The provincial plant-protection service is about to tender for battery crop-spraying drones and I want us in it. Their crews of two treat smallholders' rice and maize from farm tracks, where tractors bog down and knapsack sprayers make people ill. If we win, it's about 600 a year. Price counts for half the score, so aim to build one, with a battery, for under 6,000 dollars.

It has to carry 30 kg of liquid and put it out at anything from 5 to 14 litres a minute. One battery has to last a full tank at the slow end plus two minutes home, with a fifth left. They own chargers for 14-cell packs, so stay at 51.8 V. With battery and empty tank I want it under 50 kg, because two people lift it. Open and running, it must stay inside a 3.5 m circle. Packed for the road it goes between van wheel arches 1.2 m apart. Packing takes no tools, and it must refuse to start if anything isn't properly locked. The tank comes off without tools for rinsing, and the operator must see how much is left in it. Tank and battery must stay put at 1.5 g upwards, and it must survive landing again with a full tank at twice its weight. It works at 40 °C, in pesticide, and gets hosed down every evening. They also want a smashed arm replaced in the field within an hour with ordinary spanners.

We're a machining and sheet-metal shop. We have no composites room and no certified welder, so don't count on either. We can pay for tooling where the numbers justify it.

## Design

**What 30 kg of liquid asks of the lift**

My mass budget is 41.6 kg with battery and empty tank. Adding up the pieces gives about 45 kg, still to be weighed, so I size for 75 kg at take-off. That is 75 × 9.81 = 736 N, or 184 N a rotor if there are four.

The other cases are 1.5 g upwards on tank and battery, a 2 g landing when full, and one rotor at full thrust on one arm.

**Four rotors in a 3.5 m circle**

The choice is between four and six rotors. With 0.29 m between tips, a 3.5 m circle holds four propellers of 1.28 m (5.1 m² of disc) or six of 0.97 m (4.5 m²). Six would survive a motor failure better. But they need half as many motors, controllers and arms again for less disc, so the price decides for four.

I stop at 1090 mm. The folded blade then reaches 494 mm back from its pivot and lies within the 580 mm from motor to fold. A 1280 mm propeller would reach 589 mm. Motors stand on a 1950 mm diagonal, so the tips sweep 3.04 m.

Each rotor is driven directly by an outrunner of 85 rpm/V (4,400 rpm unloaded at 51.8 V), on two sealed 6002 bearings. Loaded hover takes 9 N m at 2,600 rpm, or 2.45 kW. That is all of the motor's continuous torque, and slightly over its rated 2.4 kW. Peak torque is 17 N m for 345 N, so four give 1.9 times the weight. The load falls as the tank empties, but a motor that overheats before then drops the aircraft. It needs a longer stator, which costs mass, so it is to be sized for hover at 40 °C and 80 kg: the limit of 50 plus 30 of liquid.

Blades are glass-filled nylon, which suits 4,800 a year. The eye is 20 mm thick, and a section that thick tends to form voids, so a core is moulded first and a skin over it. I estimate 51 MPa at the eye's bore at full thrust, to be spin-tested.

**Between the wheel arches**

Arms that lift off would pack smallest, but every trip would open plugs and hoses beside wet chemical. So they fold. With upright hinges the two arms of one side would lie along the same line and collide. I lean each hinge 18° instead: one arm's motor rises about 160 mm as it folds and the other sinks as much, and they cross. Folded, the motors stand 332 mm from the centreline and blades or atomisers reach about 160 mm further. That makes about 1.0 m across.

Fork and socket are forged 6061, milled where they meet. Disc springs on the hinge pin give an estimated 11 N m of friction against the arm's 7, so an arm stays where it is left.

**Holding the arm open**

At full thrust the moment about the leaning pin is 345 × 0.58 × sin 18° = 62 N m, plus 17 of motor torque. The latch sits 82 mm from the pin, so it feels 79 / 0.082 = 0.96 kN. An over-centre lever preloads it to 2.5 kN through disc springs, for about 75 N at its tip. A spring catch keeps the lever shut. A magnet in the lever closes a switch only once the cam is past dead centre, and without that signal the motors don't arm. It doesn't tell whether the catch has snapped in.

The arm is a 45 × 2 tube. At the socket's mouth it carries 345 × 496 / 2,780 = 62 MPa. In carbon at the same wall it would save about 140 g an arm. We can't make that, and the mass limit doesn't demand it, so it is 6061.

**A frame without welding**

A welded ring is light but needs the welder we lack. I use four sawn 40 × 40 × 2 boxes, clamped at each corner between two die-cast shells that also grip the hinge fork. Eight shells an aircraft, 4,800 a year in two hands, pay for the dies. Peak thrust would use up the clamp load of M5 screws in the corners, so they are M6, for 20.1 / 14.2 = 1.4 times the load at the same stress, in ears 14 mm wide and 12 mm high. A hard turn twists a beam with 56 N m: 56,000 / (2 × 38² × 2) = 10 MPa of shear. Edges of holes govern, at an estimated 75 MPa. Bonded crush sleeves let the bolts be tightened without denting the boxes, and a bonded doubler backs the 22 mm hole for the power wires.

**A tank that is weighed, locked and lifted out**

The tank is rotationally moulded HDPE and hangs between the side beams. Grooves of 42 and 58 mm let it in one way round only. It stands on four 20 kg weighing cells, which weigh what is left. At 2 g the full tank is 65 kg against their 80, if all four share it. Rocking on two, it puts 32 kg on each; whether their overload stops take that is to be asked of the maker.

Straps would load the cells. Instead a spring plunger through each side beam puts an 8 mm pin 11 mm into a notch, about 1.4 mm clear of the ledge below. At 1.5 g each takes 32.4 × 9.81 × 1.5 / 2 = 238 N; with the load at its tip the pin sees 238 × 16 / 50.3 = 76 MPa. Both knobs have a rest position, which leaves two hands for the tank. The pins also stand home in the grooves when the tank is half lowered, so the flight controller arms the motors only when all four weighing cells feel it.

**Battery, supply and liquid**

The 30 Ah pack drops in behind the tank on two acetal rails that line it up before it meets its socket. Its moment about the middle, 11.2 × 181, nearly balances the full tank's 32.4 × 58. A 5 mm spring catch holds it. At 1.5 g upwards its pin takes 165 N, which bends it with 165 × 4.5 / 12.3 = 60 MPa. Bus bars under a sealed hood feed the four arms.

Two bought diaphragm pumps of 8 L/min feed four spinning discs. Fixed nozzles are cheaper but would have to be changed across a range of 5 to 14 L/min; a disc's speed can be set in flight. At 14 L/min each disc throws 0.058 kg/s from a 35 mm radius at 16,000 rpm, which takes 0.12 N m of the motor's 0.15. Each hangs on a stalk in a rubber joint that gives way when knocked.

**Lines through the fold**

Power wires, signal lead and hose run inside beams and arms and cross each fold in a corrugated conduit. A loose coil in the arm pays out 120 mm and the fold needs about 95. Plug and hose union sit in the fork, so an arm comes off without opening its motor mount.

**Legs**

Two bent 25 × 2 loops plug into cast sockets, and an M6 bolt with a lock nut keeps each end there. Packing leaves the legs on, and a quick-release pin could be missing without anything to tell. A 2 g landing puts 368 N on each pad. With 137 mm to the toe bend that is 50 N m, or 65 MPa. Cross tubes stop the legs spreading.

**Order of building**

Sleeves are bonded into empty beams, the beams laid in the lower shells, lines drawn, forks set and corners closed. Cradle, bus, pumps and electronics follow, then the legs. Arms are built on the bench and pinned on; tank and battery go in last.

**Check against the tender**

- 30 kg of liquid: met on thrust; missed on heat until the motors have their longer stators, since hover with a full tank takes all of the present motors' continuous torque and 2% more than their rated power. Heating is then to be tested. Hot days and climbs draw on the short-time rating. The tank should hold about 32 L, less what its thicker wall takes, to be measured.
- 5 to 14 L/min: pumps give 16, but the jet that stirs the tank takes a share. Flow and droplets to be tested.
- One battery: draw falls from 220 A to about 100 A as the tank empties, plus 12 A for spraying. Six minutes and two home take about 21 of 30 Ah, or 23 at 80 kg; a fifth left allows 24. To be flown at 80 kg before release.
- 51.8 V: met.
- Under 50 kg: 41.6 kg budgeted and 45 estimated, to be weighed. The 5 kg left must also take the longer stators and the tank's thicker wall.
- 3.5 m circle: met, 3.04 m.
- 1.2 m between arches: met, about 1.0 m.
- Packing without tools: met.
- No start unlocked: met for the four arms' levers, and the legs are bolted on; missed for the spring catches of levers, tank and battery, which have no switch. Each catch needs one that lets the motors arm only with its pin home; where it sits and how its lead reaches the flight controller are still to be worked out.
- Tank off without tools, contents shown: the first is met; three hoses uncouple by hand. The contents are weighed, but the operator's display isn't in the model yet and must be chosen.
- 1.5 g upwards: pins met, at 76 and 60 MPa where even soft steel yields at about 200. The tank's ledge, at an estimated 17 MPa of a 24 MPa yield, is to be tested. At 40 °C HDPE yields at about 18 MPa, so the notches need a thicker wall, still to be worked out.
- 2 g landing: to be drop-tested.
- 40 °C, pesticide and hosing: to be tested, the motors and the power board's converters first.
- Arm changed within an hour: to be timed. Hinge pin and nut take 17 and 13 mm spanners, but the conduit's set screw takes a 2 mm hex key. Unless the buyer allows that, it needs a hexagon head.
- 6,000 dollars: not costed; parts and shop hours must be added up before we bid. Four rotors, aluminium arms, sawn beams and bought pumps serve it.

Weak spots: losing one rotor loses the aircraft, so the flight controller must hold it inside a boundary, which it doesn't have yet, and the crew must keep people out of that and beyond its fall, a distance still to be worked out; and the lines pass under the tank catches with under 1 mm to spare, where vibration can chafe them through, so they need a guard or another route.

**What still keeps it on the ground**

The model that follows doesn't have the longer stators, the tank's thicker wall, the flight boundary, the lines' protection under the tank catches or the switches on the catches of levers, tank and battery. All of them hold up release, and so does the distance that people must keep, since each guards against something falling on people.

design.py (build123d, millimetres) builds the pieces and their assembly, and ends with product, the parts list, where each made piece names the folder of its shop programs. Its other words: bodies: what moves as one, the first standing still; joins: how the copies of a body hold; joints: a tree, each at 0 in the pose drawn; stops: copies that meet at the end of a range; cables: drawn only; order: each copy with the way it comes from, and how far; show: about six seconds of the product at work; carries: the load of its use; yearly: how many are made in a year; spec: the ratings, loads, sizes and flows of such a product; drives: what moves each axis; tools: tool points with their payload; balances: it walks, flies, swims or balances. Part 1 of 6:

FILE: design.py
"""Crop-spraying quadcopter for 30 kg of liquid: four folding arms, each with a rotor above and an atomiser below; drop-in tank and battery.

x points to the nose. Pieces of an arm are drawn about the point where the motor's axis crosses the tube's, with x outward.
"""

import functools
import itertools
import math
from collections import namedtuple

from build123d import *


# ---------------------------------------------------------------- standard sizes
PITCH = {3: 0.5, 4: 0.7, 5: 0.8, 6: 1, 8: 1.25, 10: 1.5, 12: 1.75}
CLEARANCE = {3: 3.4, 4: 4.5, 5: 5.5, 6: 6.6}
CLOSE = {5: 5.2, 6: 6.2}  # for the bolts that keep a motor upright or a leg in its socket
TAP_DRILL = {3: 2.5, 4: 3.3, 5: 4.2, 6: 5, 8: 6.8, 10: 8.5, 12: 10.2}
UP, DOWN = (0, 0, 1), (0, 0, -1)
SIDES = (1, -1)
ON_BASE = (Align.CENTER, Align.CENTER, Align.MIN)

# ---------------------------------------------------------------- layout
DIAGONAL = 1950
MOTOR_XY = DIAGONAL / 2 * math.sqrt(0.5)
ARM_Z = 545
ARM_ANGLE = 48  # from the x axis
ARM_LENGTH = 580  # from the fold to the motor
FOLD_TILT = 18  # one arm of each side rises as it folds and the other sinks, so that they cross
FOLD_RANGE = 130
PROP_ANGLE = 30
CORNERS = [(1, 1), (-1, 1), (-1, -1), (1, -1)]
ARM_NAMES = ["front left", "rear left", "rear right", "front right"]

# ---------------------------------------------------------------- frame
BEAM_W, BEAM_H, BEAM_WALL, BEAM_R = 40, 40, 2, 3  # a hard turn twists each beam with 56 N m, and hover bends it with 77
BEAM_TOP, BEAM_BOTTOM = ARM_Z + BEAM_H / 2, ARM_Z - BEAM_H / 2
SIDE_Y, SIDE_END = 155, 190
CROSS_X, CROSS_END = 251, 128
NODE_X = MOTOR_XY - (MOTOR_XY - SIDE_Y) / math.tan(math.radians(ARM_ANGLE))  # where the arm's axis meets the side beam's
NODE_TO_FOLD = (MOTOR_XY - SIDE_Y) / math.sin(math.radians(ARM_ANGLE)) - ARM_LENGTH
LEG_X, LEG_BOLT = 208, 26
SIDE_BOLT_X = 158
CROSS_BOLT_Y = (104, 119)
TRAY_BOLT_Y = 76
CRADLE_BOLT_X = (-141, -86)
CELL_X, CELL_STEM, CELL_ROD, CELL_LEAD = (-26, 137), 8, 4, 9
RADIO_X, RADIO_LEAD_X, KEY_HOLE = 110, 119, 10.5
LOCATOR_BOLT = 15
CRUSH_HOLE, CRUSH_BORE = 9, 6.2  # a sleeve round each bolt that passes a beam, and on through any plastic under its head; bonded into the empty beam, they part its two lanes
LIMITER_D, LIMITER_FLANGE_D, LIMITER_T = 11, 15, 1  # flanged steel sleeves carry the other bolts through plastic
POWER_HOLE, DOUBLER_L, DOUBLER_W, DOUBLER_T, DOUBLER_R = 22, 71, 34, 2, 6  # under its bonded doubler the hole for the power wires bears 46 MPa in a hard turn
HOSE_HOLE, HOSE_HOLE_Y, DATA_HOLE, SIGNAL_HOLE, SIGNAL_HOLE_Y, SENSOR_HOLE = 20, 26, 12, 20, 48, 14  # round cable ways in the cross beams, 75 MPa in a hard turn
GROMMET_LIP, GROMMET_RIM, COLLAR_WALL = 1, 1.5, 1.3  # a grommet, or a collar of the nose tray, lines each of them
CAST_WALL, CAST_DRAFT, GATE_DRAFT, SPLIT = 3.5, 2.5, 1, 0.5  # each half of a clamp stands SPLIT off the middle
BLEND_R = 1  # at the feet of bosses and ears
CORNER_TOP = BEAM_H / 2 + CAST_WALL
CORNER_SIDE_MOUTH, CORNER_CROSS_MOUTH, CORNER_HUB, CORNER_HUB_HALF, CORNER_BEVEL = 150, 96, 53, 23, 15
SADDLE_FROM, SADDLE_TO, SADDLE_R = 37, 118, 26.5
CORNER_EAR_S, CORNER_EAR_T, CORNER_EAR_H, CORNER_EAR_W = (71, 107), 32, 12, 14  # for M6 screws at 5 N m
FORK_BOLT_S, BOLT_BOSS_Z, BOLT_BOSS_D = 89, 31, 14
LEG_BOSS_Z = 14.5

# ---------------------------------------------------------------- arm and fold
TUBE_D, TUBE_WALL = 45, 2
TUBE_SEAT, TUBE_END = 12, -100
FORGE_DRAFT, FORGE_STOCK = 3, 3
HINGE_R, HINGE_FLANGE, HINGE_BORE = 29, 20, 30
SPIGOT_END, SPIGOT_BORE = -78, 37
SOCKET_END, SOCKET_R, SOCKET_BOLT_X, SOCKET_BOSS_Z = 84, 27, 46, 31
GLUE_GAP = 0.2  # round the arm tube in its socket
PIN_Y, PIN_D, KNUCKLE_R, KNUCKLE_SLOPE = 42, 10, 12, 15
FORK_HALF, GAP_HALF, GAP_FROM, GAP_R = 28, 19, 26, 5
GAP_PLAY, GAP_LEAD, PIN_NECK_D, PIN_FLOAT = 0.5, 2.5, 14, 0.8  # the pin slides in one cheek, and its shoulder takes up the play
TONGUE_HALF, BUSH_D, BUSH_LENGTH, BUSH_FLANGE, BUSH_FLANGE_D = 18, 12, 10, 1, 18
HINGE_SPRING_D, HINGE_SPRING_H = 18, 9.6
LATCH_Y, LATCH_HALF, LATCH_PIVOT_X, LATCH_FACE_X, LATCH_EAR = -40, 15, -10, 14, 10  # full thrust pulls on the latch with 1 kN, and its springs with 2.5
BARREL_D, BARREL_FLAT, ROD_D, ROD_SLOT = 12, 4.5, 6, 7
ROD_LENGTH, ROD_THREAD, ROD_TAIL = 66, 14, 4.5
LATCH_SPRING_D, LATCH_SPRING_H = 14, 7.5
SEAT_T, SEAT_FROM, SEAT_LIP, SEAT_SCREW_Y, SEAT_SCREW_Z = 3, -29, 40, -33, 10.5  # the saddle's lip wraps SEAT_LIP degrees of the cam, which so can't roll off
CAM_R, CAM_THROW, CAM_PAST, CAM_FLAT = 11, 2.5, 10, 8.5  # shut, the cam stands CAM_PAST degrees beyond its dead centre
CAM_SQUEEZE = 0.02
CAM_X = LATCH_FACE_X + SEAT_T + CAM_R + CAM_THROW * math.cos(math.radians(CAM_PAST)) - CAM_SQUEEZE
LEVER_LENGTH, LEVER_T, LEVER_GAP, LEVER_HEEL, LEVER_R = 120, 4, 16, 14, 7
LEVER_OPEN, BOLT_RANGE = 90, 45
LUG_FROM, LUG_HALF, LUG_RAMP, CATCH_X, CATCH_HOLE = 64, 7, 4, 70, 6  # the shut lever lies on the lug, and its catch rides up a ramp and snaps into it
CATCH_THREAD, CATCH_PIN, CATCH_REACH, CATCH_STROKE = 10, 5, 4.5, 5
SENSOR_X, SENSOR_D, SENSOR_LENGTH, MAGNET_SEAT, MAGNET_H = 78, 4, 22, 6.1, 3  # latch-shut switch
CONDUIT_D, CONDUIT_FROM, CONDUIT_TO, CONDUIT_BUSH = 21, -12, 125, 11  # slit corrugated conduit NW17: fast in the fork, it slides out of the socket
HOLDER_SCREW_X, HOLDER_GROOVE, HOLDER_GROOVE_W = -5.8, 2, 4.4
FOLD_PLUG_T, FOLD_PLUG_D, FOLD_NECK_D, FOLD_SOCKET_X, FOLD_PLUG_X = 7.2, 21.5, 18, (-22, 9), 28  # each arm's loom unplugs in its fork; x from the fork's screws
UNION_T, UNION_D, UNION_X, CARRIER_T = -11, 14, (-28, 8), 12

# ---------------------------------------------------------------- motor mount
MOUNT_FROM, MOUNT_TO, MOUNT_R, COLLAR_TO, COLLAR_R, BAND_X = -170, 48, 26, -118, 28.5, -48
MOUNT_EAR_X, MOUNT_EAR_Y, MOUNT_EAR_H, MOUNT_EAR_W = (-158, -108, 31), 32.5, 10, 11
MOUNT_BOLT_X, MOUNT_BOLT_SEAT, MOUNT_BOLT_TOP = -135, -30.5, 29.5  # a pin above and a short screw below peg the tube and leave its bore free
MOUNT_PIN_DRILL, MOUNT_PIN_SEAT = 4.8, 4.98  # only its press fit keeps the pin (ISO 2338, m6) from dropping into the tube
LAND_FROM, MOUNT_SEAL_T, MOUNT_SEAL_W = 27, 1.5, 3.3  # beyond the tube the front ears meet on lands; foam shuts the slit between the halves
PEDESTAL_D, PEDESTAL_TOP, PILOT_H, PILOT_BORE = 68, 46, 1.7, 27
SUMP_KNEE, SUMP_Z, SUMP_D, SUMP_FLOOR, SUMP_HOLE = -24, -44, 42, 4, 25
KEYS, KEY_W, KEY_TO, DRAIN_TO = 4, 4, 15.5, 18.5  # keys on the stalk joint take the atomiser's torque; their slots run on as drains
ESC_X, ESC_LENGTH, ESC_W, ESC_Z, ESC_H = -111, 98, 50, 30, 23
ESC_SCREWS = [(ESC_X + a * 38, b * 20) for a in SIDES for b in SIDES]
ESC_LEAD_X, ESC_LEAD_HOLE, ESC_SEAL_D, ESC_WEB, ARM_PLUG_D, ARM_PLUG_Z = -77, 23.5, 30, 9, 22, 2
LENS_X, LENS_FLANGE_R, LENS_FLANGE_T, LENS_LENGTH, LENS_WALL = 39.3, 24.7, 2.4, 27, 2
LENS_RING, LENS_RING_CORD, LENS_RING_R, LENS_RING_W = 44, 2, 23.7, 2.7  # O-ring 44 x 2 and its groove
LENS_GATE_R = LENS_FLANGE_R - 0.5  # a flat on the flange keeps the gate's stub off the mount
LIGHT_D, LIGHT_SCREW, LIGHT_Z, BOARD_T = 38, 11, 6, 1.6

# ---------------------------------------------------------------- motor
BEARING_BORE, BEARING_D, BEARING_W = 15, 32, 9  # 6002
BEARING_Z = (49, 69)
BEARING_TOP = BEARING_Z[1] + BEARING_W
BASE_D, BASE_T, BASE_TOP, BASE_LIP, BASE_STEP_D = 110, 3, 80, 28, 66
BASE_SCREW_R, BASE_VENT_R, BASE_VENT_D = 23, 44, 16
STATOR_BORE, STATOR_D, STATOR_Z, STATOR_H, COIL_END, SLOTS = 60, 100, 56, 22, 4, 36
TOOTH_W, SHOE_W, COIL_ROOT_W, COIL_TIP_W = 3.4, 6.6, 5.6, 7.6
STATOR_PIN_ANGLE, STATOR_PIN_Z, STATOR_PIN_D, STATOR_PIN_OUT, STATOR_PIN_IN = 30, 63, 3, 2, 6
RING_BORE, RING_D, MAGNET_T, MAGNET_GAP, POLES = 101, 110, 2.5, 1.6, 42
BELL_D, BELL_BOTTOM, BELL_FLOOR, BELL_RIM, BELL_TOP, BELL_BOSS_D = 113, 50.5, 84, 89, 92, 46
VENT_R, VENT_W, VENT_SWEEP, VENTS = 38, 16, 24, 6
SHAFT_HEAD_D, SHAFT_TOP, SHAFT_END = 20, 107, BEARING_Z[0] + 0.5

# ---------------------------------------------------------------- propeller
PROP_D, PIVOT_R, PIVOT_D, PIVOT_THREAD = 1090, 51, 18, 8
HUB_R, HUB_END_R, HUB_T, HUB_CAP_T, SPACER_D = 23, 14, 8, 6, 40
HUB_SCREWS = [(a * 10, b * 12) for a in SIDES for b in SIDES]
EYE_R, EYE_T, EYE_BUSH_D, EYE_FLAT = 30, 20, 22, 0.7  # pull and flap moment give 28 MPa at the bore in loaded hover (4.1 kN) and 51 at full thrust (7.9 kN)
BLADE_WASHER_D, BLADE_WASHER_T, BLADE_SPRING_H, EYE_LAND = 28, 0.5, 1, 0.8  # each washer bears on a raised land
SPACER_Z = BELL_TOP + HUB_T
SPACER_H = BLADE_SPRING_H + EYE_T + 2 * BLADE_WASHER_T
BLADE_Z = SPACER_Z + BLADE_SPRING_H + BLADE_WASHER_T + EYE_T / 2
BLADE_RANGE = math.degrees(math.acos(-math.sqrt(1 - ((SPACER_D / 2 + EYE_R) / PIVOT_R) ** 2)))  # the neck meets the hub spacer
BLADE_LAND = 1
CORE_SHARE, CORE_EDGE, CORE_TRAIL, CORE_TO = 0.44, 0.08, 0.7, 350  # a blade is moulded in two shots, core and skin, so that its thick root is solid and has no voids
PIP_W, PIP_DRAFT, PIP_CHORDS, PIP_FROM, PIP_PITCH, PIP_ROWS, CORE_COLLAR = 4, 8, (0.2, 0.58), 62, 45, 7, 2.5  # pips and a collar hold the core in the middle of the second mould
BLADE_ROWS = [  # from the pivot: leading edge y, trailing edge y, pitch, thickness, camber, height of the chord on the span line
    (4, 29, -29, 0, 18, 0, 0), (17, 29, -29, 0, 17.5, 0, 0), (30, 26, -28, 2, 15.5, 0, -0.5), (48, 25, -35, 8, 12.5, 1.5, -2), (72, 28, -50, 14, 11.5, 3, -4), (106, 30, -56, 15, 11, 4, -5),
    (174, 28, -52, 12, 10, 3.5, -4), (274, 23, -42, 9, 7.5, 3, -3), (374, 17, -32, 7, 5, 2, -2.5), (454, 11, -24, 6, 3.2, 1.5, -2.5), (PROP_D / 2 - PIVOT_R, -2, -18, 6, 2, 0.5, -2.5),
]

# ---------------------------------------------------------------- stalk and atomiser
STALK_D, STALK_WALL, STALK_TOP, STALK_BOTTOM = 20, 1.5, -60, -177
BOOT_END, BOOT_FLANGE_D = -88, 32
ATOMISER_D, ATOMISER_BORE, ATOMISER_NECK_D = 54, 50, 26
CAP_TOP, CAP_SEAT, CAP_BOTTOM, SHELL_BOTTOM, SHELL_FLOOR = -163, -181, -193, -235, 5
SPINNER_D, SPINNER_H, SPINNER_SHAFT, SPINNER_SCREW_R, SPINNER_PILOT = 35, 36, 6, 12.5, 12
FEED_X, FEED_Z, FEED_TOP, FEED_D, FEED_WALL, FEED_BEND_R, FEED_BEND, FEED_KNEE_Z, FEED_SPOUT = 19.8, -186, -187.5, 4, 0.5, 6, 70, -239.5, 10  # the pipe from the valve to the disc
FEED_SEAL_D, FEED_SEAL_H = 7, 3  # the pipe plugs into a lip seal in the cap
VALVE_Y, VALVE_THREAD, ATOMISER_LEAD_Y, WIRE_SEAL_HOLE, WEEP_D = 3.4, 6, -5.8, 8, 2
ATOMISER_PLUG_D, ATOMISER_PLUG_Y, ATOMISER_PLUG_Z = 7.8, -4.5, (-126, -96)  # it lies in the stalk, and passes the wire seal's hole
SHELL_SCREW_Z, STALK_SCREW_Z = CAP_SEAT - 6, CAP_TOP - 4
DISC_D, DISC_Z, DISC_T, DISC_RIBS, DISC_RIB_FROM = 70, -248, 2, 18, 20

# ---------------------------------------------------------------- landing gear
GEAR_D, GEAR_WALL, GEAR_BEND_R = 25, 2, 60
KNEE_Z, FOOT_Y, TOE_X, HEEL_X, ARCH_X, ARCH_Z = 431, 262, 394, 182, 112, 117
PAD_D, PAD_LENGTH, PAD_X = 42, 90, 257
FOOT_Z = PAD_D / 2
LEG_SEAT_Z = ARM_Z - CORNER_TOP
LEG_FLANGE_T, LEG_SOCKET_D, LEG_SOCKET_H, LEG_ROOF = 6, 34, 38, 4
GEAR_BOLT_DROP, LEG_FACE, LEG_FACE_D = 24, 15.3, 14  # head and nut of each gear bolt bear on spot faces, LEG_FACE from the socket's axis
BRACE_D, BRACE_WALL, BRACE_Z, BRACE_SHORT = 20, 1.5, 240, 18
TEE_WALL, TEE_HALF, TEE_BRANCH, TEE_BOSS_D, TEE_BOSS_H = 3.5, 26, 48, 10, 9.5
TEE_BOLT_AT, TEE_BOLT_H = 36, 14.5  # a bolt through tee and brace takes the pull of a landing

# ---------------------------------------------------------------- tank
TANK_WALL, TANK_BOTTOM, SHOULDER_Z, TANK_EDGE_R, TANK_CHINE = 3, 235, 574, 12, 18
TANK_HALF, TANK_SIDE, TANK_CREASE_Z, TANK_TOP, TANK_SLOPE = 128, 195, 648, 740, 35
TANK_REAR, TANK_FRONT = -72, 188
TANK_MID = (TANK_REAR + TANK_FRONT) / 2
WAIST = (-75, 191)
CROWN = [(630, -62, 166, 158), (661, -97, 236, 138), (684, -122, 260, 120), (714, -120, 256, 80), (724, -104, 240, 80)]  # z, rear, front, half width
GROOVE_DEPTH, GROOVE_TOP, POCKET_DEPTH = 12, 540, 5
GROOVE_W = {-1: 42, 1: 58}  # the left groove is wider, so that the tank goes in one way round only
POCKET_FROM, POCKET_TOP, RIB_Z, RIB_TO = 50, 552, (409, 456), 100  # the pockets run out at the corners and the floor, and leave a raised cross
TANK_CATCH_Z, TANK_CATCH_THREAD, TANK_CATCH_PIN, TANK_CATCH_STROKE = 553, 12, 8, 16  # a spring plunger through each side beam locks the tank in
CATCH_SLEEVE_HOLE, CATCH_SLEEVE_THREAD, CATCH_FLANGE_D, CATCH_FLANGE_T = 15, 20, 18, 2  # each plunger screws into a bonded sleeve
NOTCH_W, NOTCH_TOP, NOTCH_DEPTH, NOTCH_DRAFT, NOTCH_R, NOTCH_EDGE_R = 30, 562, 15, 3, 7, 4  # its pin stands in a notch above the groove, behind the beam
LEDGE_PLAY = 2  # between the pin and the notch's ledge, so that the cells bear the tank's whole weight
FILLER_X, FILLER_UP = 70, 68  # up the slope from the crease
OUTLET_X, JET_Z, JET_Y, JET_HOLE = 95, 290, 14, 12
Closure = namedtuple("Closure", "thread pitch bore flange neck ribs lugs")
FILLER, OUTLET = Closure(108, 3, 96, 120, 26, 24, 11), Closure(70, 3, 60, 82, 26, 16, 0)
BASKET_LIP, CAP_SIDE, CAP_WALL, NECK_FLANGE_T, GASKET_T, GASKET_SQUEEZE = 1.5, 3.3, 4, 3, 3, 0.5
VENT_HOLE, ELBOW_Y, ELBOW_BOSS, NECK_LUG_W = 8, 15, 5, 16

# ---------------------------------------------------------------- battery and its socket
BATTERY_X, BATTERY_T, BATTERY_W, BATTERY_Z, BATTERY_H, HANDLE_H = -181, 88, 242, 334, 330, 46
BATTERY_PLAY, BATTERY_FOOT_D, BATTERY_FOOT_Y, BATTERY_SEAM_X = 1, 29, 75, -200
CONTACT_D, CONTACT_H, SOCKET_GAP = 10, 24, 3  # the pack stands on the cradle, and clear of the socket
SHEET_T, SHEET_R = 2, 2
CRADLE_HALF, CRADLE_FROM, CRADLE_TO, CRADLE_NECK_Z, CRADLE_FLANGE = 128, -200, -108, 500, 168
CRADLE_LIP_X, CRADLE_LIP_Z, CRADLE_LIP_HALF, STAY_W, STAY_SCREW_Z = -228, 308, 100, 30, 317  # two stays hang the floor's rear edge from the cross beam
SLIDE_X, SLIDE_W, SLIDE_T, SLIDE_Z, SLIDE_TOP, SLIDE_PLAY, SLIDE_LEAD = -SIDE_BOLT_X, 28, 12, 400, 664, 0.5, 8  # rails that run in grooves of the pack; they have it 56 before it reaches its socket
SLIDE_SCREWS = [(SLIDE_X, z) for z in (414, 486)]
RAIL_SCREW_Z, RAIL_BRACKET_TOP, RAIL_BRACKET_W, RAIL_FOOT_W = 583, 591, 32, 15
GROOVE_RAMP, GROOVE_FLARE, GROOVE_MOUTH, SOCKET_LEAD = 6, 2, 18, 3  # the pack's mouths lead in the rails, the catch and the socket
BATTERY_CATCH_Z = 450  # on the left side
GUIDE_W, GUIDE_H, GUIDE_T, GUIDE_FOOT = 35, 37, 3, 10.5
BUS_X, BUS_BOX_W, BUS_BOX_HALF, BUS_BASE_T = -113.5, 42, 173, 3
BUS_Z = BEAM_TOP + DOUBLER_T
BAR_OFFSET, BAR_W, BAR_T, BAR_HALF, BAR_Z, BAR_POST_Y, BAR_TAB_Y, BAR_PLUG_Y = 8.5, 13, 4, 163, 31, 100, 15, SIDE_Y  # bus bars
HOOD_HIGH, HOOD_LOW, PLASTIC_WALL, PLASTIC_DRAFT = 92.5, 58.5, 2.5, 1.5
SOCKET_X, SOCKET_T, SOCKET_W, SOCKET_H, SOCKET_SCREW_Y = -149, 26, 76, 38, 28
NECK_HALF, NECK_SEAL_T, NECK_SEAL_GAP = 22, 4, 3  # where the socket enters the hood

# ---------------------------------------------------------------- nose and tail, about the middle of their cross beam's top
Bay = namedtuple("Bay", "rear shoulder front half tip high low")
NOSE, TAIL = Bay(-37, 87, 136, 95, 52, 52, 16), Bay(-22, 75, 111, 95, 60, 37, 37)
RIM_Z, RIM_W, WELL_X, WELL_Z, SEAL_T, SEAL_GAP = 11, 5, 22, -38, 2, 1.4
LOBE_X, LOBE_OUT, LOBE_HALF, LOBE_POST_D, LOBE_POST_H, LOBE_RIB = 40, 3, 12, 8, 9, 2  # each cover screw stands on a broad lobe of both rims, and a rib ties its post to the tray
BOARD_X, BOARD_Z, BOARD_RISE = 65, -28, 28  # boards
BOARD_HOLES = [(a * 27, b * 38) for a in SIDES for b in SIDES]
POWER_BOARD, FLIGHT_BOARD = (68, 132), (68, 88)
PUMP_LEAD, GROMMET_HOLE = (38, 76), 14  # the lead's plug passes the hole, and the grommet is split
NOSE_VENT = (104, 46)  # lets the barometer feel the air outside
CAMERA_X, CAMERA_SCREW_Y = 107, 20
RECEIVER_X, RECEIVER_SCREW_Y, ANTENNA_X, ANTENNA_Y = 60, 30, 42, 48

# ---------------------------------------------------------------- pumps and radars
PUMP_X, PUMP_Y, PUMP_Z, PUMP_HEAD, PUMP_HEAD_H, PUMP_CAN_D, PUMP_TOP = 272, TRAY_BOLT_Y, 385, 62, 43, 56, 497
PUMP_SCREW_Z, PUMP_PORT_Z = (396, 418), 402
POST_W, POST_T = 14, 12  # each pump hangs from a post that the tray's bolt screws into
BRACKET_REAR, BRACKET_FRONT, BRACKET_HALF, BRACKET_LOW, METER_HALF, METER_LOW = 221, 320, 95, 386, 34, 440
METER_T, METER_Z, METER_H, METER_SCREW, METER_OUT_Z = 32, 445, 55, (22, 470), (493, 483)
RADAR_REACH, RADAR_HALF, RADAR_LEAN, RADAR_RISE, RADAR_BOLT_Y, RADAR_SCREW_Y = 70, 38, 12, 60, 27, 22
TERRAIN_X, COMPASS_L, COMPASS_W, COMPASS_H = 40, 20, 36, 14  # the compass is far from battery and bus bars

# ---------------------------------------------------------------- cable lanes
POWER_D, PHASE_D, SUPPLY_D, SIGNAL_D, DATA_D, LEAD_D, HOSE_D, SUCTION_D = 6.5, 5, 6, 5, 4, 3, 8, 12
ATOMISER_LEAD_D = 5.7  # 3 x 0.75 mm2: plus, minus and speed
POWER_LANE, INNER_LANE, ARM_LANE, LANE_Z = 12, 13, 9, 4  # to each side of the sleeves in the beams, and of the arm's axis
COIL_FROM, COIL_TO, COIL_R, COIL_TURNS = -430, -155, 15.5, 3  # leads and hose lie in a loose coil in each arm tube, which pays out 120; the fold takes 95
SIGNAL_RING, SENSOR_RING = 5.2, 3.4
NOSE_WAYS = {  # where each lead passes the nose tray's floor: the y of its hole, the radius and angle at which it lies in it, and its diameter
    **{name: (b * SIGNAL_HOLE_Y, SIGNAL_RING, b * angle, d) for b, side, through in ((1, "left", ("supply", SUPPLY_D)), (-1, "right", ("tail", SIGNAL_D)))
       for (name, d), angle in (((f"rear {side} arm", SIGNAL_D), 225), ((f"front {side} arm", SIGNAL_D), 315), (through, 135), ((f"{side} cells", LEAD_D), 45))},
    "flow meter": (0, SENSOR_RING, 0, DATA_D), "obstacle radar": (0, SENSOR_RING, 240, DATA_D), "terrain radar": (0, SENSOR_RING, 120, DATA_D),
}
FLIGHT_PLUGS = {"front left arm": (-14, 37), "rear left arm": (0, 37), "left cells": (14, 39), "front right arm": (-14, -37), "rear right arm": (0, -37), "right cells": (14, -39),
                "tail": (-29, -22), "obstacle radar": (-29, -7), "terrain radar": (-29, 7), "flow meter": (-29, 22), "camera": (29, 8), "power": (29, -14)}
OUTLETS = {"OBSTACLE": ("B", 0.35), "TERRAIN": ("B", 0.25), "LEFT_CELLS": ("B", 0.1), "RIGHT_CELLS": ("B", 0.1), "RIGHT_RADIO": ("B", 0.2), "LEFT_RADIO": ("C", 0.2), "RECEIVER": ("C", 0.25)}  # 12 V rail, and limit in A
LINK_PINS = ["+12V_A", "+5V", "GND", "GND", "GND", "VSENSE", *(f"{name}_12V" for name in OUTLETS), "PWM_LEFT", "PWM_RIGHT"]  # between power board and flight controller
POWER_PLUGS = {"supply": (-10, 56), "left pump": (14, 56), "right pump": (14, -56), "controller": (-10, -56)}


# ================================================================ modelling helpers
def polar(r, angle):
    return r * math.cos(math.radians(angle)), r * math.sin(math.radians(angle))


def outline(points, radius=0, plane=Plane.XY):
    """A polygon with rounded corners."""
    with BuildSketch(plane) as sketch:
        Polygon(*points, align=None)
        if radius:
            fillet(sketch.vertices(), radius)
    return sketch.sketch


def grown(points, amount):
    """An anticlockwise polygon with its edges moved outward, all by one amount or each by its own."""
    count = len(points)
    amounts = amount if isinstance(amount, list) else [amount] * count
    lines = []
    for a, b, by in zip(points, points[1:] + points[:1], amounts):
        normal = Vector(b[1] - a[1], a[0] - b[0]).normalized()
        lines.append((normal.X, normal.Y, normal.dot(Vector(a)) + by))
    return [((c * q - r * b) / (a * q - p * b), (a * r - p * c) / (a * q - p * b)) for (a, b, c), (p, q, r) in zip(lines[-1:] + lines, lines)]


def box_points(x0, x1, y0, y1):
    return [(x0, y0), (x1, y0), (x1, y1), (x0, y1)]


def turned(profile, axis=Axis.Z, mode=Mode.ADD):
    """Revolves a profile: (radius, z) about Z, or (x, radius) about X."""
    revolve(outline(profile, plane=Plane.XZ), axis, mode=mode)


def post(places, d, z0, z1, draft=0, mode=Mode.ADD):
    """Round posts, d across at z0, that narrow towards z1."""
    tip = d / 2 - abs(z1 - z0) * math.tan(math.radians(draft))
    for x, y in places:
        with Locations(Plane((x, y, z0), z_dir=(0, 0, z1 - z0))):
            if draft:
                Cone(d / 2, tip, abs(z1 - z0), align=ON_BASE, mode=mode)
            else:
                Cylinder(d / 2, abs(z1 - z0), align=ON_BASE, mode=mode)


def block(points, z0, z1, radius=0, draft=0, mode=Mode.ADD):
    """A prism on a polygon at z0 that narrows towards z1."""
    face = outline(points, radius, Plane.XY.offset(z0)).face()
    extrude(face if z1 > z0 else -face, abs(z1 - z0), taper=draft, mode=mode)


def hexagon(flats, z0, z1, mode=Mode.ADD):
    block([polar(flats / math.sqrt(3), 60 * k) for k in range(6)], z0, z1, mode=mode)


def peg(at, along, d, length, mode=Mode.ADD):
    with Locations(Plane(at, z_dir=along)):
        Cylinder(d / 2, length, align=ON_BASE, mode=mode)


def hole(at, along, d, depth, **more):
    """A drilled hole; depth is that of its full diameter."""
    return dict(at=tuple(at), along=tuple(along), d=d, depth=depth, **more)


def reamed(at, along, d, depth):
    return hole(at, along, d - (0.2 if d < 13 else 0.5), depth + 1, ream=d)


def tapped(at, along, size, depth, through=False, **fine):
    """A tapped hole with depth of full thread; a fine thread names its pitch."""
    depth += 2 * PITCH[size] * through
    return hole(at, along, round(size - fine["pitch"] - 0.01, 1) if fine else TAP_DRILL[size], depth + 2 * PITCH[size], tap=size, tap_depth=depth, **fine)


def drill(holes):
    for h in holes:
        r = h.get("ream", h["d"]) / 2
        mouth = [(h["tap"] / 2, 0), (h["tap"] / 2, h["tap_depth"]), (r, h["tap_depth"])] if "tap" in h else [(r, 0)]
        if "countersink" in h:
            mouth = [(h["countersink"] / 2, 0), (r, h["countersink"] / 2 - r)]
        with BuildPart(mode=Mode.PRIVATE) as tool:
            turned([(0, 0), *mouth, (r, h["depth"]), (0, h["depth"] + 0.6 * r)])
        add(Plane(h["at"], z_dir=h["along"]) * tool.part, mode=Mode.SUBTRACT)


def tube(d, wall, plane, length):
    with BuildSketch(plane) as section:
        Circle(d / 2)
        Circle(d / 2 - wall, mode=Mode.SUBTRACT)
    extrude(section.sketch, length)


def bent_strip(points, plane, half):
    """Sheet bent along a centre line, half wide to each side of the plane."""
    ways = [(Vector(b) - Vector(a)).normalized() for a, b in zip(points, points[1:])]
    normals = [Vector(-w.Y, w.X) for w in ways]
    mitres = [normals[0], *((a + b) / (1 + a.dot(b)) for a, b in zip(normals, normals[1:])), normals[-1]]
    faces = {side: [Vector(p) + m * side * SHEET_T / 2 for p, m in zip(points, mitres)] for side in SIDES}
    with BuildSketch(plane) as section:
        Polygon(*faces[1], *faces[-1][::-1], align=None)
        for k, (a, b) in enumerate(zip(ways, ways[1:]), 1):
            for side in SIDES:
                inside = a.cross(b).Z * side > 0
                fillet(section.vertices().sort_by_distance(faces[side][k])[0], SHEET_R if inside else SHEET_R + SHEET_T)
    extrude(section.sketch, half, both=True)


# ================================================================ frame
def beam(plane, half):
    with BuildSketch(plane) as section:
        RectangleRounded(BEAM_W, BEAM_H, BEAM_R)
        RectangleRounded(BEAM_W - 2 * BEAM_WALL, BEAM_H - 2 * BEAM_WALL, BEAM_R - BEAM_WALL, mode=Mode.SUBTRACT)
    extrude(section.sketch, half, both=True)


SIDE_BOLTS_X = [a * x for a in SIDES for x in (SIDE_BOLT_X, LEG_X - LEG_BOLT)] + [*CRADLE_BOLT_X] + [TANK_MID + a * LOCATOR_BOLT for a in SIDES]
SIDE_BEAM_HOLES = {CLEARANCE[6]: SIDE_BOLTS_X, CLEARANCE[5]: [RADIO_X], CELL_STEM + 0.2: list(CELL_X)}
SIDE_BEAM_LEADS = [RADIO_LEAD_X] + [x + CELL_LEAD for x in CELL_X]
SIDE_BEAM_CATCH = [hole((TANK_MID, BEAM_W / 2, TANK_CATCH_Z - ARM_Z), (0, -1, 0), CATCH_SLEEVE_HOLE, BEAM_W + 0.5)]
CROSS_BOLTS_X = [a * y for a in SIDES for y in (*CROSS_BOLT_Y, TRAY_BOLT_Y)]
CROSS_BEAM_HOLES = {CLEARANCE[6]: CROSS_BOLTS_X}
CROSS_BEAM_TOP = [(-SIGNAL_HOLE_Y, SIGNAL_HOLE), (0, SENSOR_HOLE), (SIGNAL_HOLE_Y, SIGNAL_HOLE)]
CROSS_BEAM_BOTTOM = [(-HOSE_HOLE_Y, HOSE_HOLE), (0, DATA_HOLE), (HOSE_HOLE_Y, HOSE_HOLE)]
SLEEVE_HOLE, LIMITER_HOLE = CRUSH_HOLE + 0.2, LIMITER_D + 0.3


def make_side_beam():
    with BuildPart() as part:
        beam(Plane.YZ, SIDE_END)
        for d, places in SIDE_BEAM_HOLES.items():
            post([(x, 0) for x in places], d, -BEAM_H, BEAM_H, mode=Mode.SUBTRACT)
        post([(x, 0) for x in SIDE_BOLTS_X], CRUSH_HOLE, 0, BEAM_H, mode=Mode.SUBTRACT)
        post([(BUS_X, 0)], POWER_HOLE, 0, BEAM_H, mode=Mode.SUBTRACT)
        post([(RADIO_X, 0)], KEY_HOLE, 0, BEAM_H, mode=Mode.SUBTRACT)
        post([(x, 0) for x in SIDE_BEAM_LEADS], CLEARANCE[6], 0, -BEAM_H, mode=Mode.SUBTRACT)
        drill(SIDE_BEAM_CATCH)
    return part.part


def make_cross_beam():
    with BuildPart() as part:
        beam(Plane.YZ, CROSS_END)
        for d, places in CROSS_BEAM_HOLES.items():
            post([(x, 0) for x in places], d, -BEAM_H, BEAM_H, mode=Mode.SUBTRACT)
        post([(x, 0) for x in CROSS_BOLTS_X], CRUSH_HOLE, 0, BEAM_H, mode=Mode.SUBTRACT)
        for side, ways in zip(SIDES, (CROSS_BEAM_TOP, CROSS_BEAM_BOTTOM)):
            for x, d in ways:
                post([(x, 0)], d, 0, side * BEAM_H, mode=Mode.SUBTRACT)
    return part.part


DOUBLER_PLAN = box_points(-DOUBLER_L / 2, DOUBLER_L / 2, -DOUBLER_W / 2, DOUBLER_W / 2)
DOUBLER_HOLES = [(POWER_HOLE, 0, 0), *[(SLEEVE_HOLE, x - BUS_X, 0) for x in CRADLE_BOLT_X]]


def make_beam_doubler():
    """Bonded onto the side beam round the hole for the power wires; two sleeves locate it."""
    with BuildPart() as part:
        block(DOUBLER_PLAN, 0, DOUBLER_T, DOUBLER_R)
        for d, x, y in DOUBLER_HOLES:
            post([(x, y)], d, 0, DOUBLER_T, mode=Mode.SUBTRACT)
    return part.part


def on_arm(s, t=0):
    """A point of a corner shell, s along the arm and t to its left."""
    c, n = polar(1, ARM_ANGLE)
    return s * c - t * n, s * n + t * c


def on_frame(x, y):
    return x - NODE_X, y - SIDE_Y


ARM_AXIS = Axis((0, 0, 0), (*on_arm(1), 0))
ARM_PLANE = Plane((0, 0, 0), x_dir=ARM_AXIS.direction, z_dir=(*on_arm(0, -1), 0))
CORNER_EARS = [on_arm(s, b * CORNER_EAR_T) for s in CORNER_EAR_S for b in SIDES]
LEG_BOSS = on_frame(LEG_X + LEG_BOLT, SIDE_Y)


def corner_plan(grow, past):
    """The channels for both beams and the room where they meet the arm, with the walls moved out by grow and the two mouths by past."""
    h, (c, n) = BEAM_W / 2, polar(1, ARM_ANGLE)
    points = [on_frame(CORNER_SIDE_MOUTH, SIDE_Y - h), on_frame(CROSS_X - h - CORNER_BEVEL, SIDE_Y - h), on_frame(CROSS_X - h, SIDE_Y - h - CORNER_BEVEL), on_frame(CROSS_X - h, CORNER_CROSS_MOUTH),
              on_frame(CROSS_X + h, CORNER_CROSS_MOUTH), on_arm(CORNER_HUB, (CORNER_HUB * c - (CROSS_X + h - NODE_X)) / n), on_arm(CORNER_HUB, CORNER_HUB_HALF), on_frame(SIDE_END + 2, SIDE_Y + h), on_frame(CORNER_SIDE_MOUTH, SIDE_Y + h)]
    return grown(points, [grow, grow, grow, past, grow, grow, grow, grow, past])


CORNER_PLAY = 0.2 + BEAM_H / 2 * math.tan(math.radians(CAST_DRAFT))


@functools.cache
def corner_room():
    with BuildPart() as room:
        block(corner_plan(CORNER_PLAY, 8), 0, BEAM_H / 2, 3, CAST_DRAFT)
        fillet(room.faces().sort_by(Axis.Z)[-1].edges(), 1.2)
        saddle = [(SADDLE_FROM + 4, 0), (SADDLE_FROM + 8, TUBE_D / 2), (SADDLE_TO + 8, TUBE_D / 2), (SADDLE_TO + 12, 0)]
        revolve(outline(saddle, plane=ARM_PLANE), ARM_AXIS)
    return room.part


def corner_holes(threaded):
    """The threaded shell is the mirror image of the plain one."""
    top = CORNER_TOP
    bolts = [on_frame(x, SIDE_Y) for x in (SIDE_BOLT_X, LEG_X - LEG_BOLT)] + [on_frame(CROSS_X, y) for y in CROSS_BOLT_Y]
    holes = [hole((*p, top), DOWN, CLEARANCE[6], CAST_WALL + 1) for p in bolts]
    holes += [tapped((*on_arm(FORK_BOLT_S), BOLT_BOSS_Z), DOWN, 6, BOLT_BOSS_Z - TUBE_D / 2, True), tapped((*LEG_BOSS, top), DOWN, 6, top - LEG_BOSS_Z, True)]
    holes += [tapped((*p, CORNER_EAR_H), DOWN, 6, CORNER_EAR_H, True) if threaded else hole((*p, CORNER_EAR_H), DOWN, CLEARANCE[6], CORNER_EAR_H) for p in CORNER_EARS]
    return [{**h, "at": (h["at"][0], -h["at"][1], h["at"][2])} for h in holes] if threaded else holes


@functools.cache
def corner_casting():
    with BuildPart() as part:
        block(corner_plan(CORNER_PLAY + CAST_WALL, 10), 0, CORNER_TOP, 5, CAST_DRAFT)
        fillet(part.faces().sort_by(Axis.Z)[-1].edges(), 2.5)
        x, y = on_frame(CORNER_SIDE_MOUTH, CORNER_CROSS_MOUTH)
        block(box_points(x, 200, y, 200), 0, CORNER_TOP, 0, GATE_DRAFT, Mode.INTERSECT)
        saddle = [(SADDLE_FROM, 0), (SADDLE_FROM, TUBE_D / 2 - 2), (SADDLE_FROM + 5, SADDLE_R), (SADDLE_TO - 1.5, SADDLE_R), (SADDLE_TO, TUBE_D / 2 - 1), (SADDLE_TO, 0)]
        revolve(outline(saddle, plane=ARM_PLANE), ARM_AXIS)
        reach = CORNER_EAR_T + CORNER_EAR_W / 2
        for s in CORNER_EAR_S:
            block([on_arm(*p) for p in box_points(s - CORNER_EAR_W / 2, s + CORNER_EAR_W / 2, -reach, reach)], 0, CORNER_EAR_H, 6, CAST_DRAFT)
            fillet(part.edges(Select.NEW), BLEND_R)
        post([on_arm(FORK_BOLT_S)], BOLT_BOSS_D, TUBE_D / 2 - 2, BOLT_BOSS_Z, 5)
        fillet(part.edges(Select.NEW), BLEND_R)
        add(corner_room(), mode=Mode.SUBTRACT)
        post([LEG_BOSS], 14, BEAM_H / 2 + 1, LEG_BOSS_Z, 5)
        split(bisect_by=Plane.XY.offset(SPLIT))
    return part.part


def make_corner_shell():
    with BuildPart() as part:
        add(corner_casting())
        drill(corner_holes(False))
    return part.part


def make_threaded_corner_shell():
    with BuildPart() as part:
        add(mirror(corner_casting(), Plane.XZ, mode=Mode.PRIVATE))
        drill(corner_holes(True))
    return part.part


# ================================================================ arm fold: x outward from the faces that meet, the pin along z
KNUCKLE_TOUCH = polar(KNUCKLE_R, 90 - KNUCKLE_SLOPE)
STOP_RUN = KNUCKLE_R * math.tan(math.radians(FOLD_RANGE / 2 - KNUCKLE_SLOPE))
GAP_X = -round(KNUCKLE_TOUCH[0] + polar(STOP_RUN, KNUCKLE_SLOPE)[0], 1)  # the tongue meets the back of the fork's gap when the arm is folded
FACE_TO = PIN_Y - KNUCKLE_R - 0.5


def knuckle(way, half):
    """The forged lug round the pin and its web, on the side of x that way names."""
    x, y = KNUCKLE_TOUCH
    heel = PIN_Y + y - (HINGE_FLANGE - x) * math.tan(math.radians(KNUCKLE_SLOPE))
    with BuildSketch() as plan:
        with BuildLine():
            Polyline((way * x, PIN_Y + y), (way * HINGE_FLANGE, heel), (way * HINGE_FLANGE, 0), (-way, 0), (-way, PIN_Y - KNUCKLE_R))
            ThreePointArc((-way, PIN_Y - KNUCKLE_R), (-way * KNUCKLE_R, PIN_Y), (way * x, PIN_Y + y))
        make_face()
        fillet(plan.vertices().sort_by_distance((way * HINGE_FLANGE, heel))[0], 4)
    with BuildPart(mode=Mode.PRIVATE) as lug:
        extrude(plan.sketch, half, taper=FORGE_DRAFT)
        mirror(about=Plane.XY)
    add(lug.part)


def forged_barrel(profile):
    """Round about x, with both ends drafted from the parting plane."""
    (x0, _), (x1, _) = profile[0], profile[-1]
    lean = 2 * HINGE_R * math.tan(math.radians(FORGE_DRAFT))
    turned([(x0, 0), *profile, (x1, 0)], Axis.X)
    ends = [(x0, 0), (x0 + lean, -2 * HINGE_R), (x1 - lean, -2 * HINGE_R), (x1, 0), (x1 - lean, 2 * HINGE_R), (x0 + lean, 2 * HINGE_R)]
    extrude(outline(ends, plane=Plane.XZ), 2 * HINGE_R, both=True, mode=Mode.INTERSECT)


def latch_ear(x0, x1, y, radius):
    for half in (LATCH_HALF, -LATCH_HALF):
        block(box_points(x0, x1, y, -HINGE_BORE / 2), 0, half, radius, FORGE_DRAFT)


FORK_SPIGOT = [(SPIGOT_END, TUBE_D / 2 - 1), (SPIGOT_END + 1, TUBE_D / 2), (-HINGE_FLANGE - 0.5, TUBE_D / 2)]
FORK_BORE = [(SPIGOT_END, SPIGOT_BORE / 2 + 1), (SPIGOT_END + 1, SPIGOT_BORE / 2), (-0.5, SPIGOT_BORE / 2), (0, SPIGOT_BORE / 2 + 0.5)]
FORK_BOLT_WAY = (0, *polar(1, 90 - FOLD_TILT))
FORK_HOLES = [
    reamed((0, PIN_Y, FORK_HALF), DOWN, PIN_D, 2 * FORK_HALF + 1),
    reamed((0, PIN_Y, FORK_HALF), DOWN, PIN_NECK_D, FORK_HALF - GAP_HALF + 1),
    tapped((HOLDER_SCREW_X, 0, HINGE_R), DOWN, 4, HINGE_R - SPIGOT_BORE / 2, True),
    reamed((LATCH_PIVOT_X, LATCH_Y, LATCH_HALF), DOWN, BARREL_D, 2 * LATCH_HALF),
    hole(Vector(FORK_BOLT_S - NODE_TO_FOLD, 0, 0) + Vector(FORK_BOLT_WAY) * TUBE_D / 2, -Vector(FORK_BOLT_WAY), CLOSE[6], TUBE_D + 1),
]


@functools.cache
def fork_forging():
    with BuildPart() as part:
        forged_barrel([(SPIGOT_END - FORGE_STOCK, TUBE_D / 2 + 1), (-HINGE_FLANGE - 2, TUBE_D / 2 + 1), (-HINGE_FLANGE + 1, HINGE_R), (FORGE_STOCK, HINGE_R)])
        knuckle(-1, FORK_HALF)
        latch_ear(-HINGE_FLANGE, 2, LATCH_Y - LATCH_EAR, 5)
    return part.part


GAP_CHEEKS = (GAP_HALF + GAP_PLAY, -GAP_HALF)
SLOT_END, SLOT_OPEN = LATCH_Y - (ROD_SLOT - ROD_D) / 2, 20
STOP_POCKET = 3.5  # the swung-out rod lies on the outer edge of a pocket this long
STOP_X = round(LATCH_PIVOT_X + (STOP_POCKET + ROD_SLOT - ROD_D / 2) / math.tan(math.radians(BOLT_RANGE)) - ROD_D / 2 / math.sin(math.radians(BOLT_RANGE)) - 0.05, 1)


def rod_slot(x0, x1, length=SLOT_OPEN):
    """Runs towards the latch's side; the rod lies on its round end when the latch is shut."""
    with BuildSketch(Plane.YZ.offset(x0)) as slot:
        with Locations((SLOT_END - length / 2, 0)):
            SlotCenterToCenter(length, ROD_SLOT)
    extrude(slot.sketch, x1 - x0, mode=Mode.SUBTRACT)

def make_hinge_fork():
    with BuildPart() as part:
        add(fork_forging())
        shoulder = FORK_SPIGOT[-1][0]
        turned([(SPIGOT_END - 5, 0), (SPIGOT_END, 0), *FORK_SPIGOT, (shoulder, HINGE_R), (SPIGOT_END - 5, HINGE_R)], Axis.X, Mode.SUBTRACT)
        turned([(SPIGOT_END, 0), *FORK_BORE, (0, 0)], Axis.X, Mode.SUBTRACT)
        block(box_points(0, 20, -60, FACE_TO), -40, 40, mode=Mode.SUBTRACT)
        extrude(outline(box_points(GAP_FROM, 70, *GAP_CHEEKS[::-1]), GAP_R, Plane.YZ.offset(GAP_X)), KNUCKLE_R + 1 - GAP_X, mode=Mode.SUBTRACT)
        for side, z in zip(SIDES, GAP_CHEEKS):  # lead-in for the tongue
            lead = [(KNUCKLE_R - GAP_LEAD, z), (KNUCKLE_R, z + side * GAP_LEAD), (KNUCKLE_R, z)]
            extrude(outline(lead, plane=Plane.XZ.offset(-PIN_Y)), KNUCKLE_R, both=True, mode=Mode.SUBTRACT)
        rod_slot(STOP_X, 1)
        rod_slot(LATCH_PIVOT_X - ROD_D / 2, 1, STOP_POCKET)
        drill(FORK_HOLES)
    return part.part


SOCKET_BORE = [(SOCKET_END, TUBE_D / 2 + GLUE_GAP + 0.5), (SOCKET_END - 0.5, TUBE_D / 2 + GLUE_GAP), (TUBE_SEAT, TUBE_D / 2 + GLUE_GAP), (TUBE_SEAT, HINGE_BORE / 2), (0, HINGE_BORE / 2)]
LUG_Y = LATCH_Y - CAM_FLAT
SEAT_SCREWS = [(SEAT_SCREW_Y, side * SEAT_SCREW_Z) for side in SIDES]
SEAT_THREADS = [tapped((0, y, z), (1, 0, 0), 3, LATCH_FACE_X, True) for y, z in SEAT_SCREWS]
SOCKET_HOLES = [
    reamed((0, PIN_Y, TONGUE_HALF), DOWN, BUSH_D, 2 * TONGUE_HALF),
    *[tapped((SOCKET_BOLT_X, 0, side * SOCKET_BOSS_Z), (0, 0, -side), 6, SOCKET_BOSS_Z - TUBE_D / 2, True) for side in SIDES],
    hole((CATCH_X, LATCH_Y, LUG_HALF), DOWN, CATCH_HOLE, 2 * LUG_HALF + 1),
    hole((SENSOR_X, LUG_Y, 0), (0, 1, 0), SENSOR_D + 0.1, -LUG_Y - TUBE_D / 2 + 1),
]
TONGUE_FROM = GAP_FROM + 2


@functools.cache
def socket_forging():
    with BuildPart() as part:
        forged_barrel([(-FORGE_STOCK, HINGE_R), (LATCH_FACE_X - 4, HINGE_R), (LATCH_FACE_X - 1, SOCKET_R), (SOCKET_END + FORGE_STOCK, SOCKET_R)])
        knuckle(1, TONGUE_HALF + 1)
        latch_ear(-2, LATCH_FACE_X + 2, LATCH_Y - LATCH_EAR, 2)
        for side in SIDES:
            post([(SOCKET_BOLT_X, 0)], BOLT_BOSS_D + 3, side * TUBE_D / 2, side * SOCKET_BOSS_Z, 10)
            fillet(part.edges(Select.NEW), BLEND_R)
        for side in SIDES:
            block(box_points(LUG_FROM, SOCKET_END - 1, LUG_Y, -HINGE_BORE / 2), 0, side * LUG_HALF, 2, FORGE_DRAFT)
    return part.part


def make_hinge_socket():
    with BuildPart() as part:
        add(socket_forging())
        block(box_points(SOCKET_END, SOCKET_END + 5, -40, 40), -40, 40, mode=Mode.SUBTRACT)
        turned([(SOCKET_END, 0), *SOCKET_BORE, (0, 0)], Axis.X, Mode.SUBTRACT)
        block(box_points(-20, 0, -60, FACE_TO), -40, 40, mode=Mode.SUBTRACT)
        block(box_points(LATCH_FACE_X, LATCH_FACE_X + 5, -60, -SOCKET_R - 0.5), -20, 20, mode=Mode.SUBTRACT)
        for side in SIDES:
            block(box_points(-20, 30, TONGUE_FROM, 60), side * TONGUE_HALF, side * 30, mode=Mode.SUBTRACT)
        rod_slot(-1, LATCH_FACE_X + 1)
        ramp = [(LUG_Y, LUG_HALF - LUG_RAMP), (LUG_Y + LUG_RAMP, LUG_HALF), (LUG_Y, LUG_HALF)]
        extrude(outline(ramp, plane=Plane.YZ.offset(LUG_FROM)), SOCKET_END - LUG_FROM, mode=Mode.SUBTRACT)
        drill(SEAT_THREADS + SOCKET_HOLES)
    return part.part


PIN_R, PIN_THREAD, PIN_END, PIN_SHOULDER, PIN_HEAD_H, PIN_FLATS = PIN_D / 2 - 0.02, 8, -FORK_HALF - HINGE_SPRING_H - 13, 2 - FORK_HALF, 4, 17
PIN_NECK_R, PIN_HEAD_Z = PIN_NECK_D / 2 - 0.02, FORK_HALF + PIN_FLOAT
PIN_PROFILE = [(PIN_THREAD / 2 - 0.8, PIN_END), (PIN_THREAD / 2, PIN_END + 0.8), (PIN_THREAD / 2, PIN_SHOULDER - 0.5), (PIN_R, PIN_SHOULDER + 0.5), (PIN_R, GAP_HALF),
               (PIN_NECK_R - 0.3, GAP_HALF), (PIN_NECK_R, GAP_HALF + 0.3), (PIN_NECK_R, PIN_HEAD_Z)]


def make_hinge_pin():
    """Its head stands clear. Disc springs under its lock nut draw its shoulder onto one bush and the other bush onto the far cheek, whatever the play or wear: 11 N m of friction hold the arm, whose weight turns it with 7."""
    with BuildPart() as part:
        turned([(0, PIN_END), *PIN_PROFILE, (0, PIN_HEAD_Z)])
        hexagon(PIN_FLATS, PIN_HEAD_Z, PIN_HEAD_Z + PIN_HEAD_H)
    return part.part


CARRIER_R, CARRIER_PEG = SPIGOT_BORE / 2 - 0.15, 16 - (BOLT_BOSS_Z - SPIGOT_BORE / 2)
CARRIER_HOLES = [hole((0, b * CARRIER_R, CARRIER_T / 2), (0, -b, 0), CLOSE[6], CARRIER_PEG) for b in SIDES]


def carrier_outline():
    """The socket's neck clips into one side, and the hose union slides in the other."""
    with BuildSketch() as plan:
        Circle(CARRIER_R)
        for t, d, mouth in ((FOLD_PLUG_T, FOLD_NECK_D + 0.2, FOLD_NECK_D - 0.8), (UNION_T, UNION_D + 0.3, UNION_D - 4)):
            with Locations((t, 0)):
                Circle(d / 2, mode=Mode.SUBTRACT)
                Rectangle(CARRIER_R, mouth, align=(Align.MIN if t > 0 else Align.MAX, Align.CENTER), mode=Mode.SUBTRACT)
    return plan.sketch


def make_socket_carrier():
    """Stands across the fork's bore, on the tips of the fork's screws."""
    with BuildPart() as part:
        extrude(carrier_outline(), CARRIER_T)
        drill(CARRIER_HOLES)
    return part.part


BARREL_R = BARREL_D / 2 - 0.025
BARREL_PROFILE = [(BARREL_R - 0.5, LATCH_HALF), (BARREL_R, LATCH_HALF - 0.5), (BARREL_R, 0.5 - LATCH_HALF), (BARREL_R - 0.5, -LATCH_HALF)]
BARREL_HOLES = [hole((BARREL_FLAT, 0, 0), (-1, 0, 0), ROD_D + 0.1, BARREL_D)]
ANCHOR_HOLES = [tapped((BARREL_D / 2, 0, 0), (-1, 0, 0), ROD_D, BARREL_D, True)]
ROD_PROFILE = [(ROD_D / 2 - 0.6, 0), (ROD_D / 2, 0.6), (ROD_D / 2, ROD_LENGTH - 0.6), (ROD_D / 2 - 0.6, ROD_LENGTH)]


def barrel():
    turned([(0, LATCH_HALF), *BARREL_PROFILE, (0, -LATCH_HALF)])


def make_latch_barrel():
    """The rod slides in it, and the disc springs stand on its flat."""
    with BuildPart() as part:
        barrel()
        block(box_points(BARREL_FLAT, BARREL_D, -BARREL_D, BARREL_D), -LEVER_GAP / 2, LEVER_GAP / 2, mode=Mode.SUBTRACT)
        drill(BARREL_HOLES)
    return part.part


def make_latch_anchor():
    with BuildPart() as part:
        barrel()
        drill(ANCHOR_HOLES)
    return part.part


def make_latch_rod():
    """A stud. With the lever just past its dead centre, its lock nut is run down to the springs and given half a turn more."""
    with BuildPart() as part:
        turned([(0, 0), *ROD_PROFILE, (0, ROD_LENGTH)])
    return part.part


CAM_AT = polar(CAM_THROW, 180 + CAM_PAST)
SEAT_X, SEAT_R, SEAT_SUNK = LATCH_FACE_X + SEAT_T, CAM_R + 0.1, 0.2
SEAT_CENTRE = Vector(SEAT_X + SEAT_R, LATCH_Y + CAM_AT[1])
SEAT_ARC = [SEAT_CENTRE + Vector(polar(SEAT_R, 180 + SEAT_LIP * share)) for share in (0, 0.5, 1)]
SEAT_HOLES = [hole((SEAT_X, y, z), (-1, 0, 0), CLEARANCE[3], SEAT_T + 1, countersink=6.7 + 2 * SEAT_SUNK) for y, z in SEAT_SCREWS]
LIP = Vector(CAM_X, LATCH_Y) - SEAT_ARC[-1]
LEVER_RANGE = math.floor(180 - math.degrees(math.asin(CAM_FLAT / LIP.length) + math.atan2(LIP.Y, LIP.X)))  # the cam's flat meets the saddle's lip


def saddle_section():
    outer = LATCH_Y - LATCH_EAR
    with BuildSketch() as section:
        with BuildLine():
            ThreePointArc(*SEAT_ARC)
            Polyline(SEAT_ARC[-1], (SEAT_X + 1.5, outer), (LATCH_FACE_X, outer), (LATCH_FACE_X, SEAT_FROM), (SEAT_X, SEAT_FROM), SEAT_ARC[0])
        make_face()
    return section.sketch


def make_latch_saddle():
    """The cam slides in it, greased."""
    with BuildPart() as part:
        extrude(saddle_section(), LATCH_HALF, both=True)
        block(box_points(0, CAM_X, LATCH_Y - SLOT_OPEN, LATCH_Y + ROD_SLOT / 2), -ROD_SLOT / 2, ROD_SLOT / 2, mode=Mode.SUBTRACT)
        drill(SEAT_HOLES)
    return part.part


LEVER_HOLES = [reamed((0, 0, LATCH_HALF), DOWN, BARREL_D, 2 * LATCH_HALF), tapped((CATCH_X - CAM_X, 0, LATCH_HALF), DOWN, CATCH_THREAD, LATCH_HALF - LEVER_GAP / 2, True)]
MAGNET_AT = (SENSOR_X - CAM_X, -CAM_FLAT, 0)


def lever_section():
    """Cam and handle; the cam's flat lets the open lever swing out past the saddle's lip."""
    back, cheek, shoulder = -CAM_FLAT - LEVER_T, CAM_AT[1] + CAM_R, CATCH_X - CAM_X + CATCH_THREAD
    with BuildSketch() as section:
        with Locations(CAM_AT):
            Circle(CAM_R)
        add(outline(box_points(-2 * CAM_R, CAM_R, back, -CAM_FLAT)), mode=Mode.SUBTRACT)
        Polygon((CAM_AT[0], -CAM_FLAT), (LEVER_HEEL, -CAM_FLAT), (LEVER_HEEL + 10, back), (LEVER_LENGTH, back), (LEVER_LENGTH, 2 - CAM_FLAT), (shoulder, cheek), (CAM_AT[0], cheek), align=None)
        fillet(section.vertices().filter_by_position(Axis.X, LEVER_LENGTH - 1, LEVER_LENGTH + 1), 2)
        fillet(section.vertices().filter_by_position(Axis.X, LEVER_HEEL - 1, shoulder + 1), LEVER_R)
    return section.sketch


def make_latch_lever():
    """A channel that covers springs, nut and lug. It takes 75 N at its tip, and its catch must be pulled first."""
    with BuildPart() as part:
        extrude(lever_section(), LATCH_HALF, both=True)
        block(box_points(-2 * CAM_R, LEVER_LENGTH, -CAM_FLAT, 2 * CAM_R), -LEVER_GAP / 2, LEVER_GAP / 2, mode=Mode.SUBTRACT)
        peg(MAGNET_AT, (0, -1, 0), MAGNET_SEAT, MAGNET_H, Mode.SUBTRACT)
        drill(LEVER_HOLES)
    return part.part


TUBE_ROOT = TUBE_SEAT - ARM_LENGTH
TUBE_BOLT_WAY, TUBE_SENSOR_WAY = Vector(0, *polar(1, 90 + FOLD_TILT)), Vector(0, *polar(1, FOLD_TILT))
TUBE_HOLES = [
    hole(Vector(SOCKET_BOLT_X - ARM_LENGTH, 0, 0) + TUBE_BOLT_WAY * TUBE_D / 2, -TUBE_BOLT_WAY, CLOSE[6], TUBE_D + 1),
    hole(Vector(SENSOR_X - ARM_LENGTH, 0, 0) + TUBE_SENSOR_WAY * TUBE_D / 2, -TUBE_SENSOR_WAY, SENSOR_D + 1, TUBE_D + 1),  # through both walls, for a left or a right arm
    hole((MOUNT_BOLT_X, 0, TUBE_D / 2), DOWN, CLOSE[5], TUBE_D + 1),
]
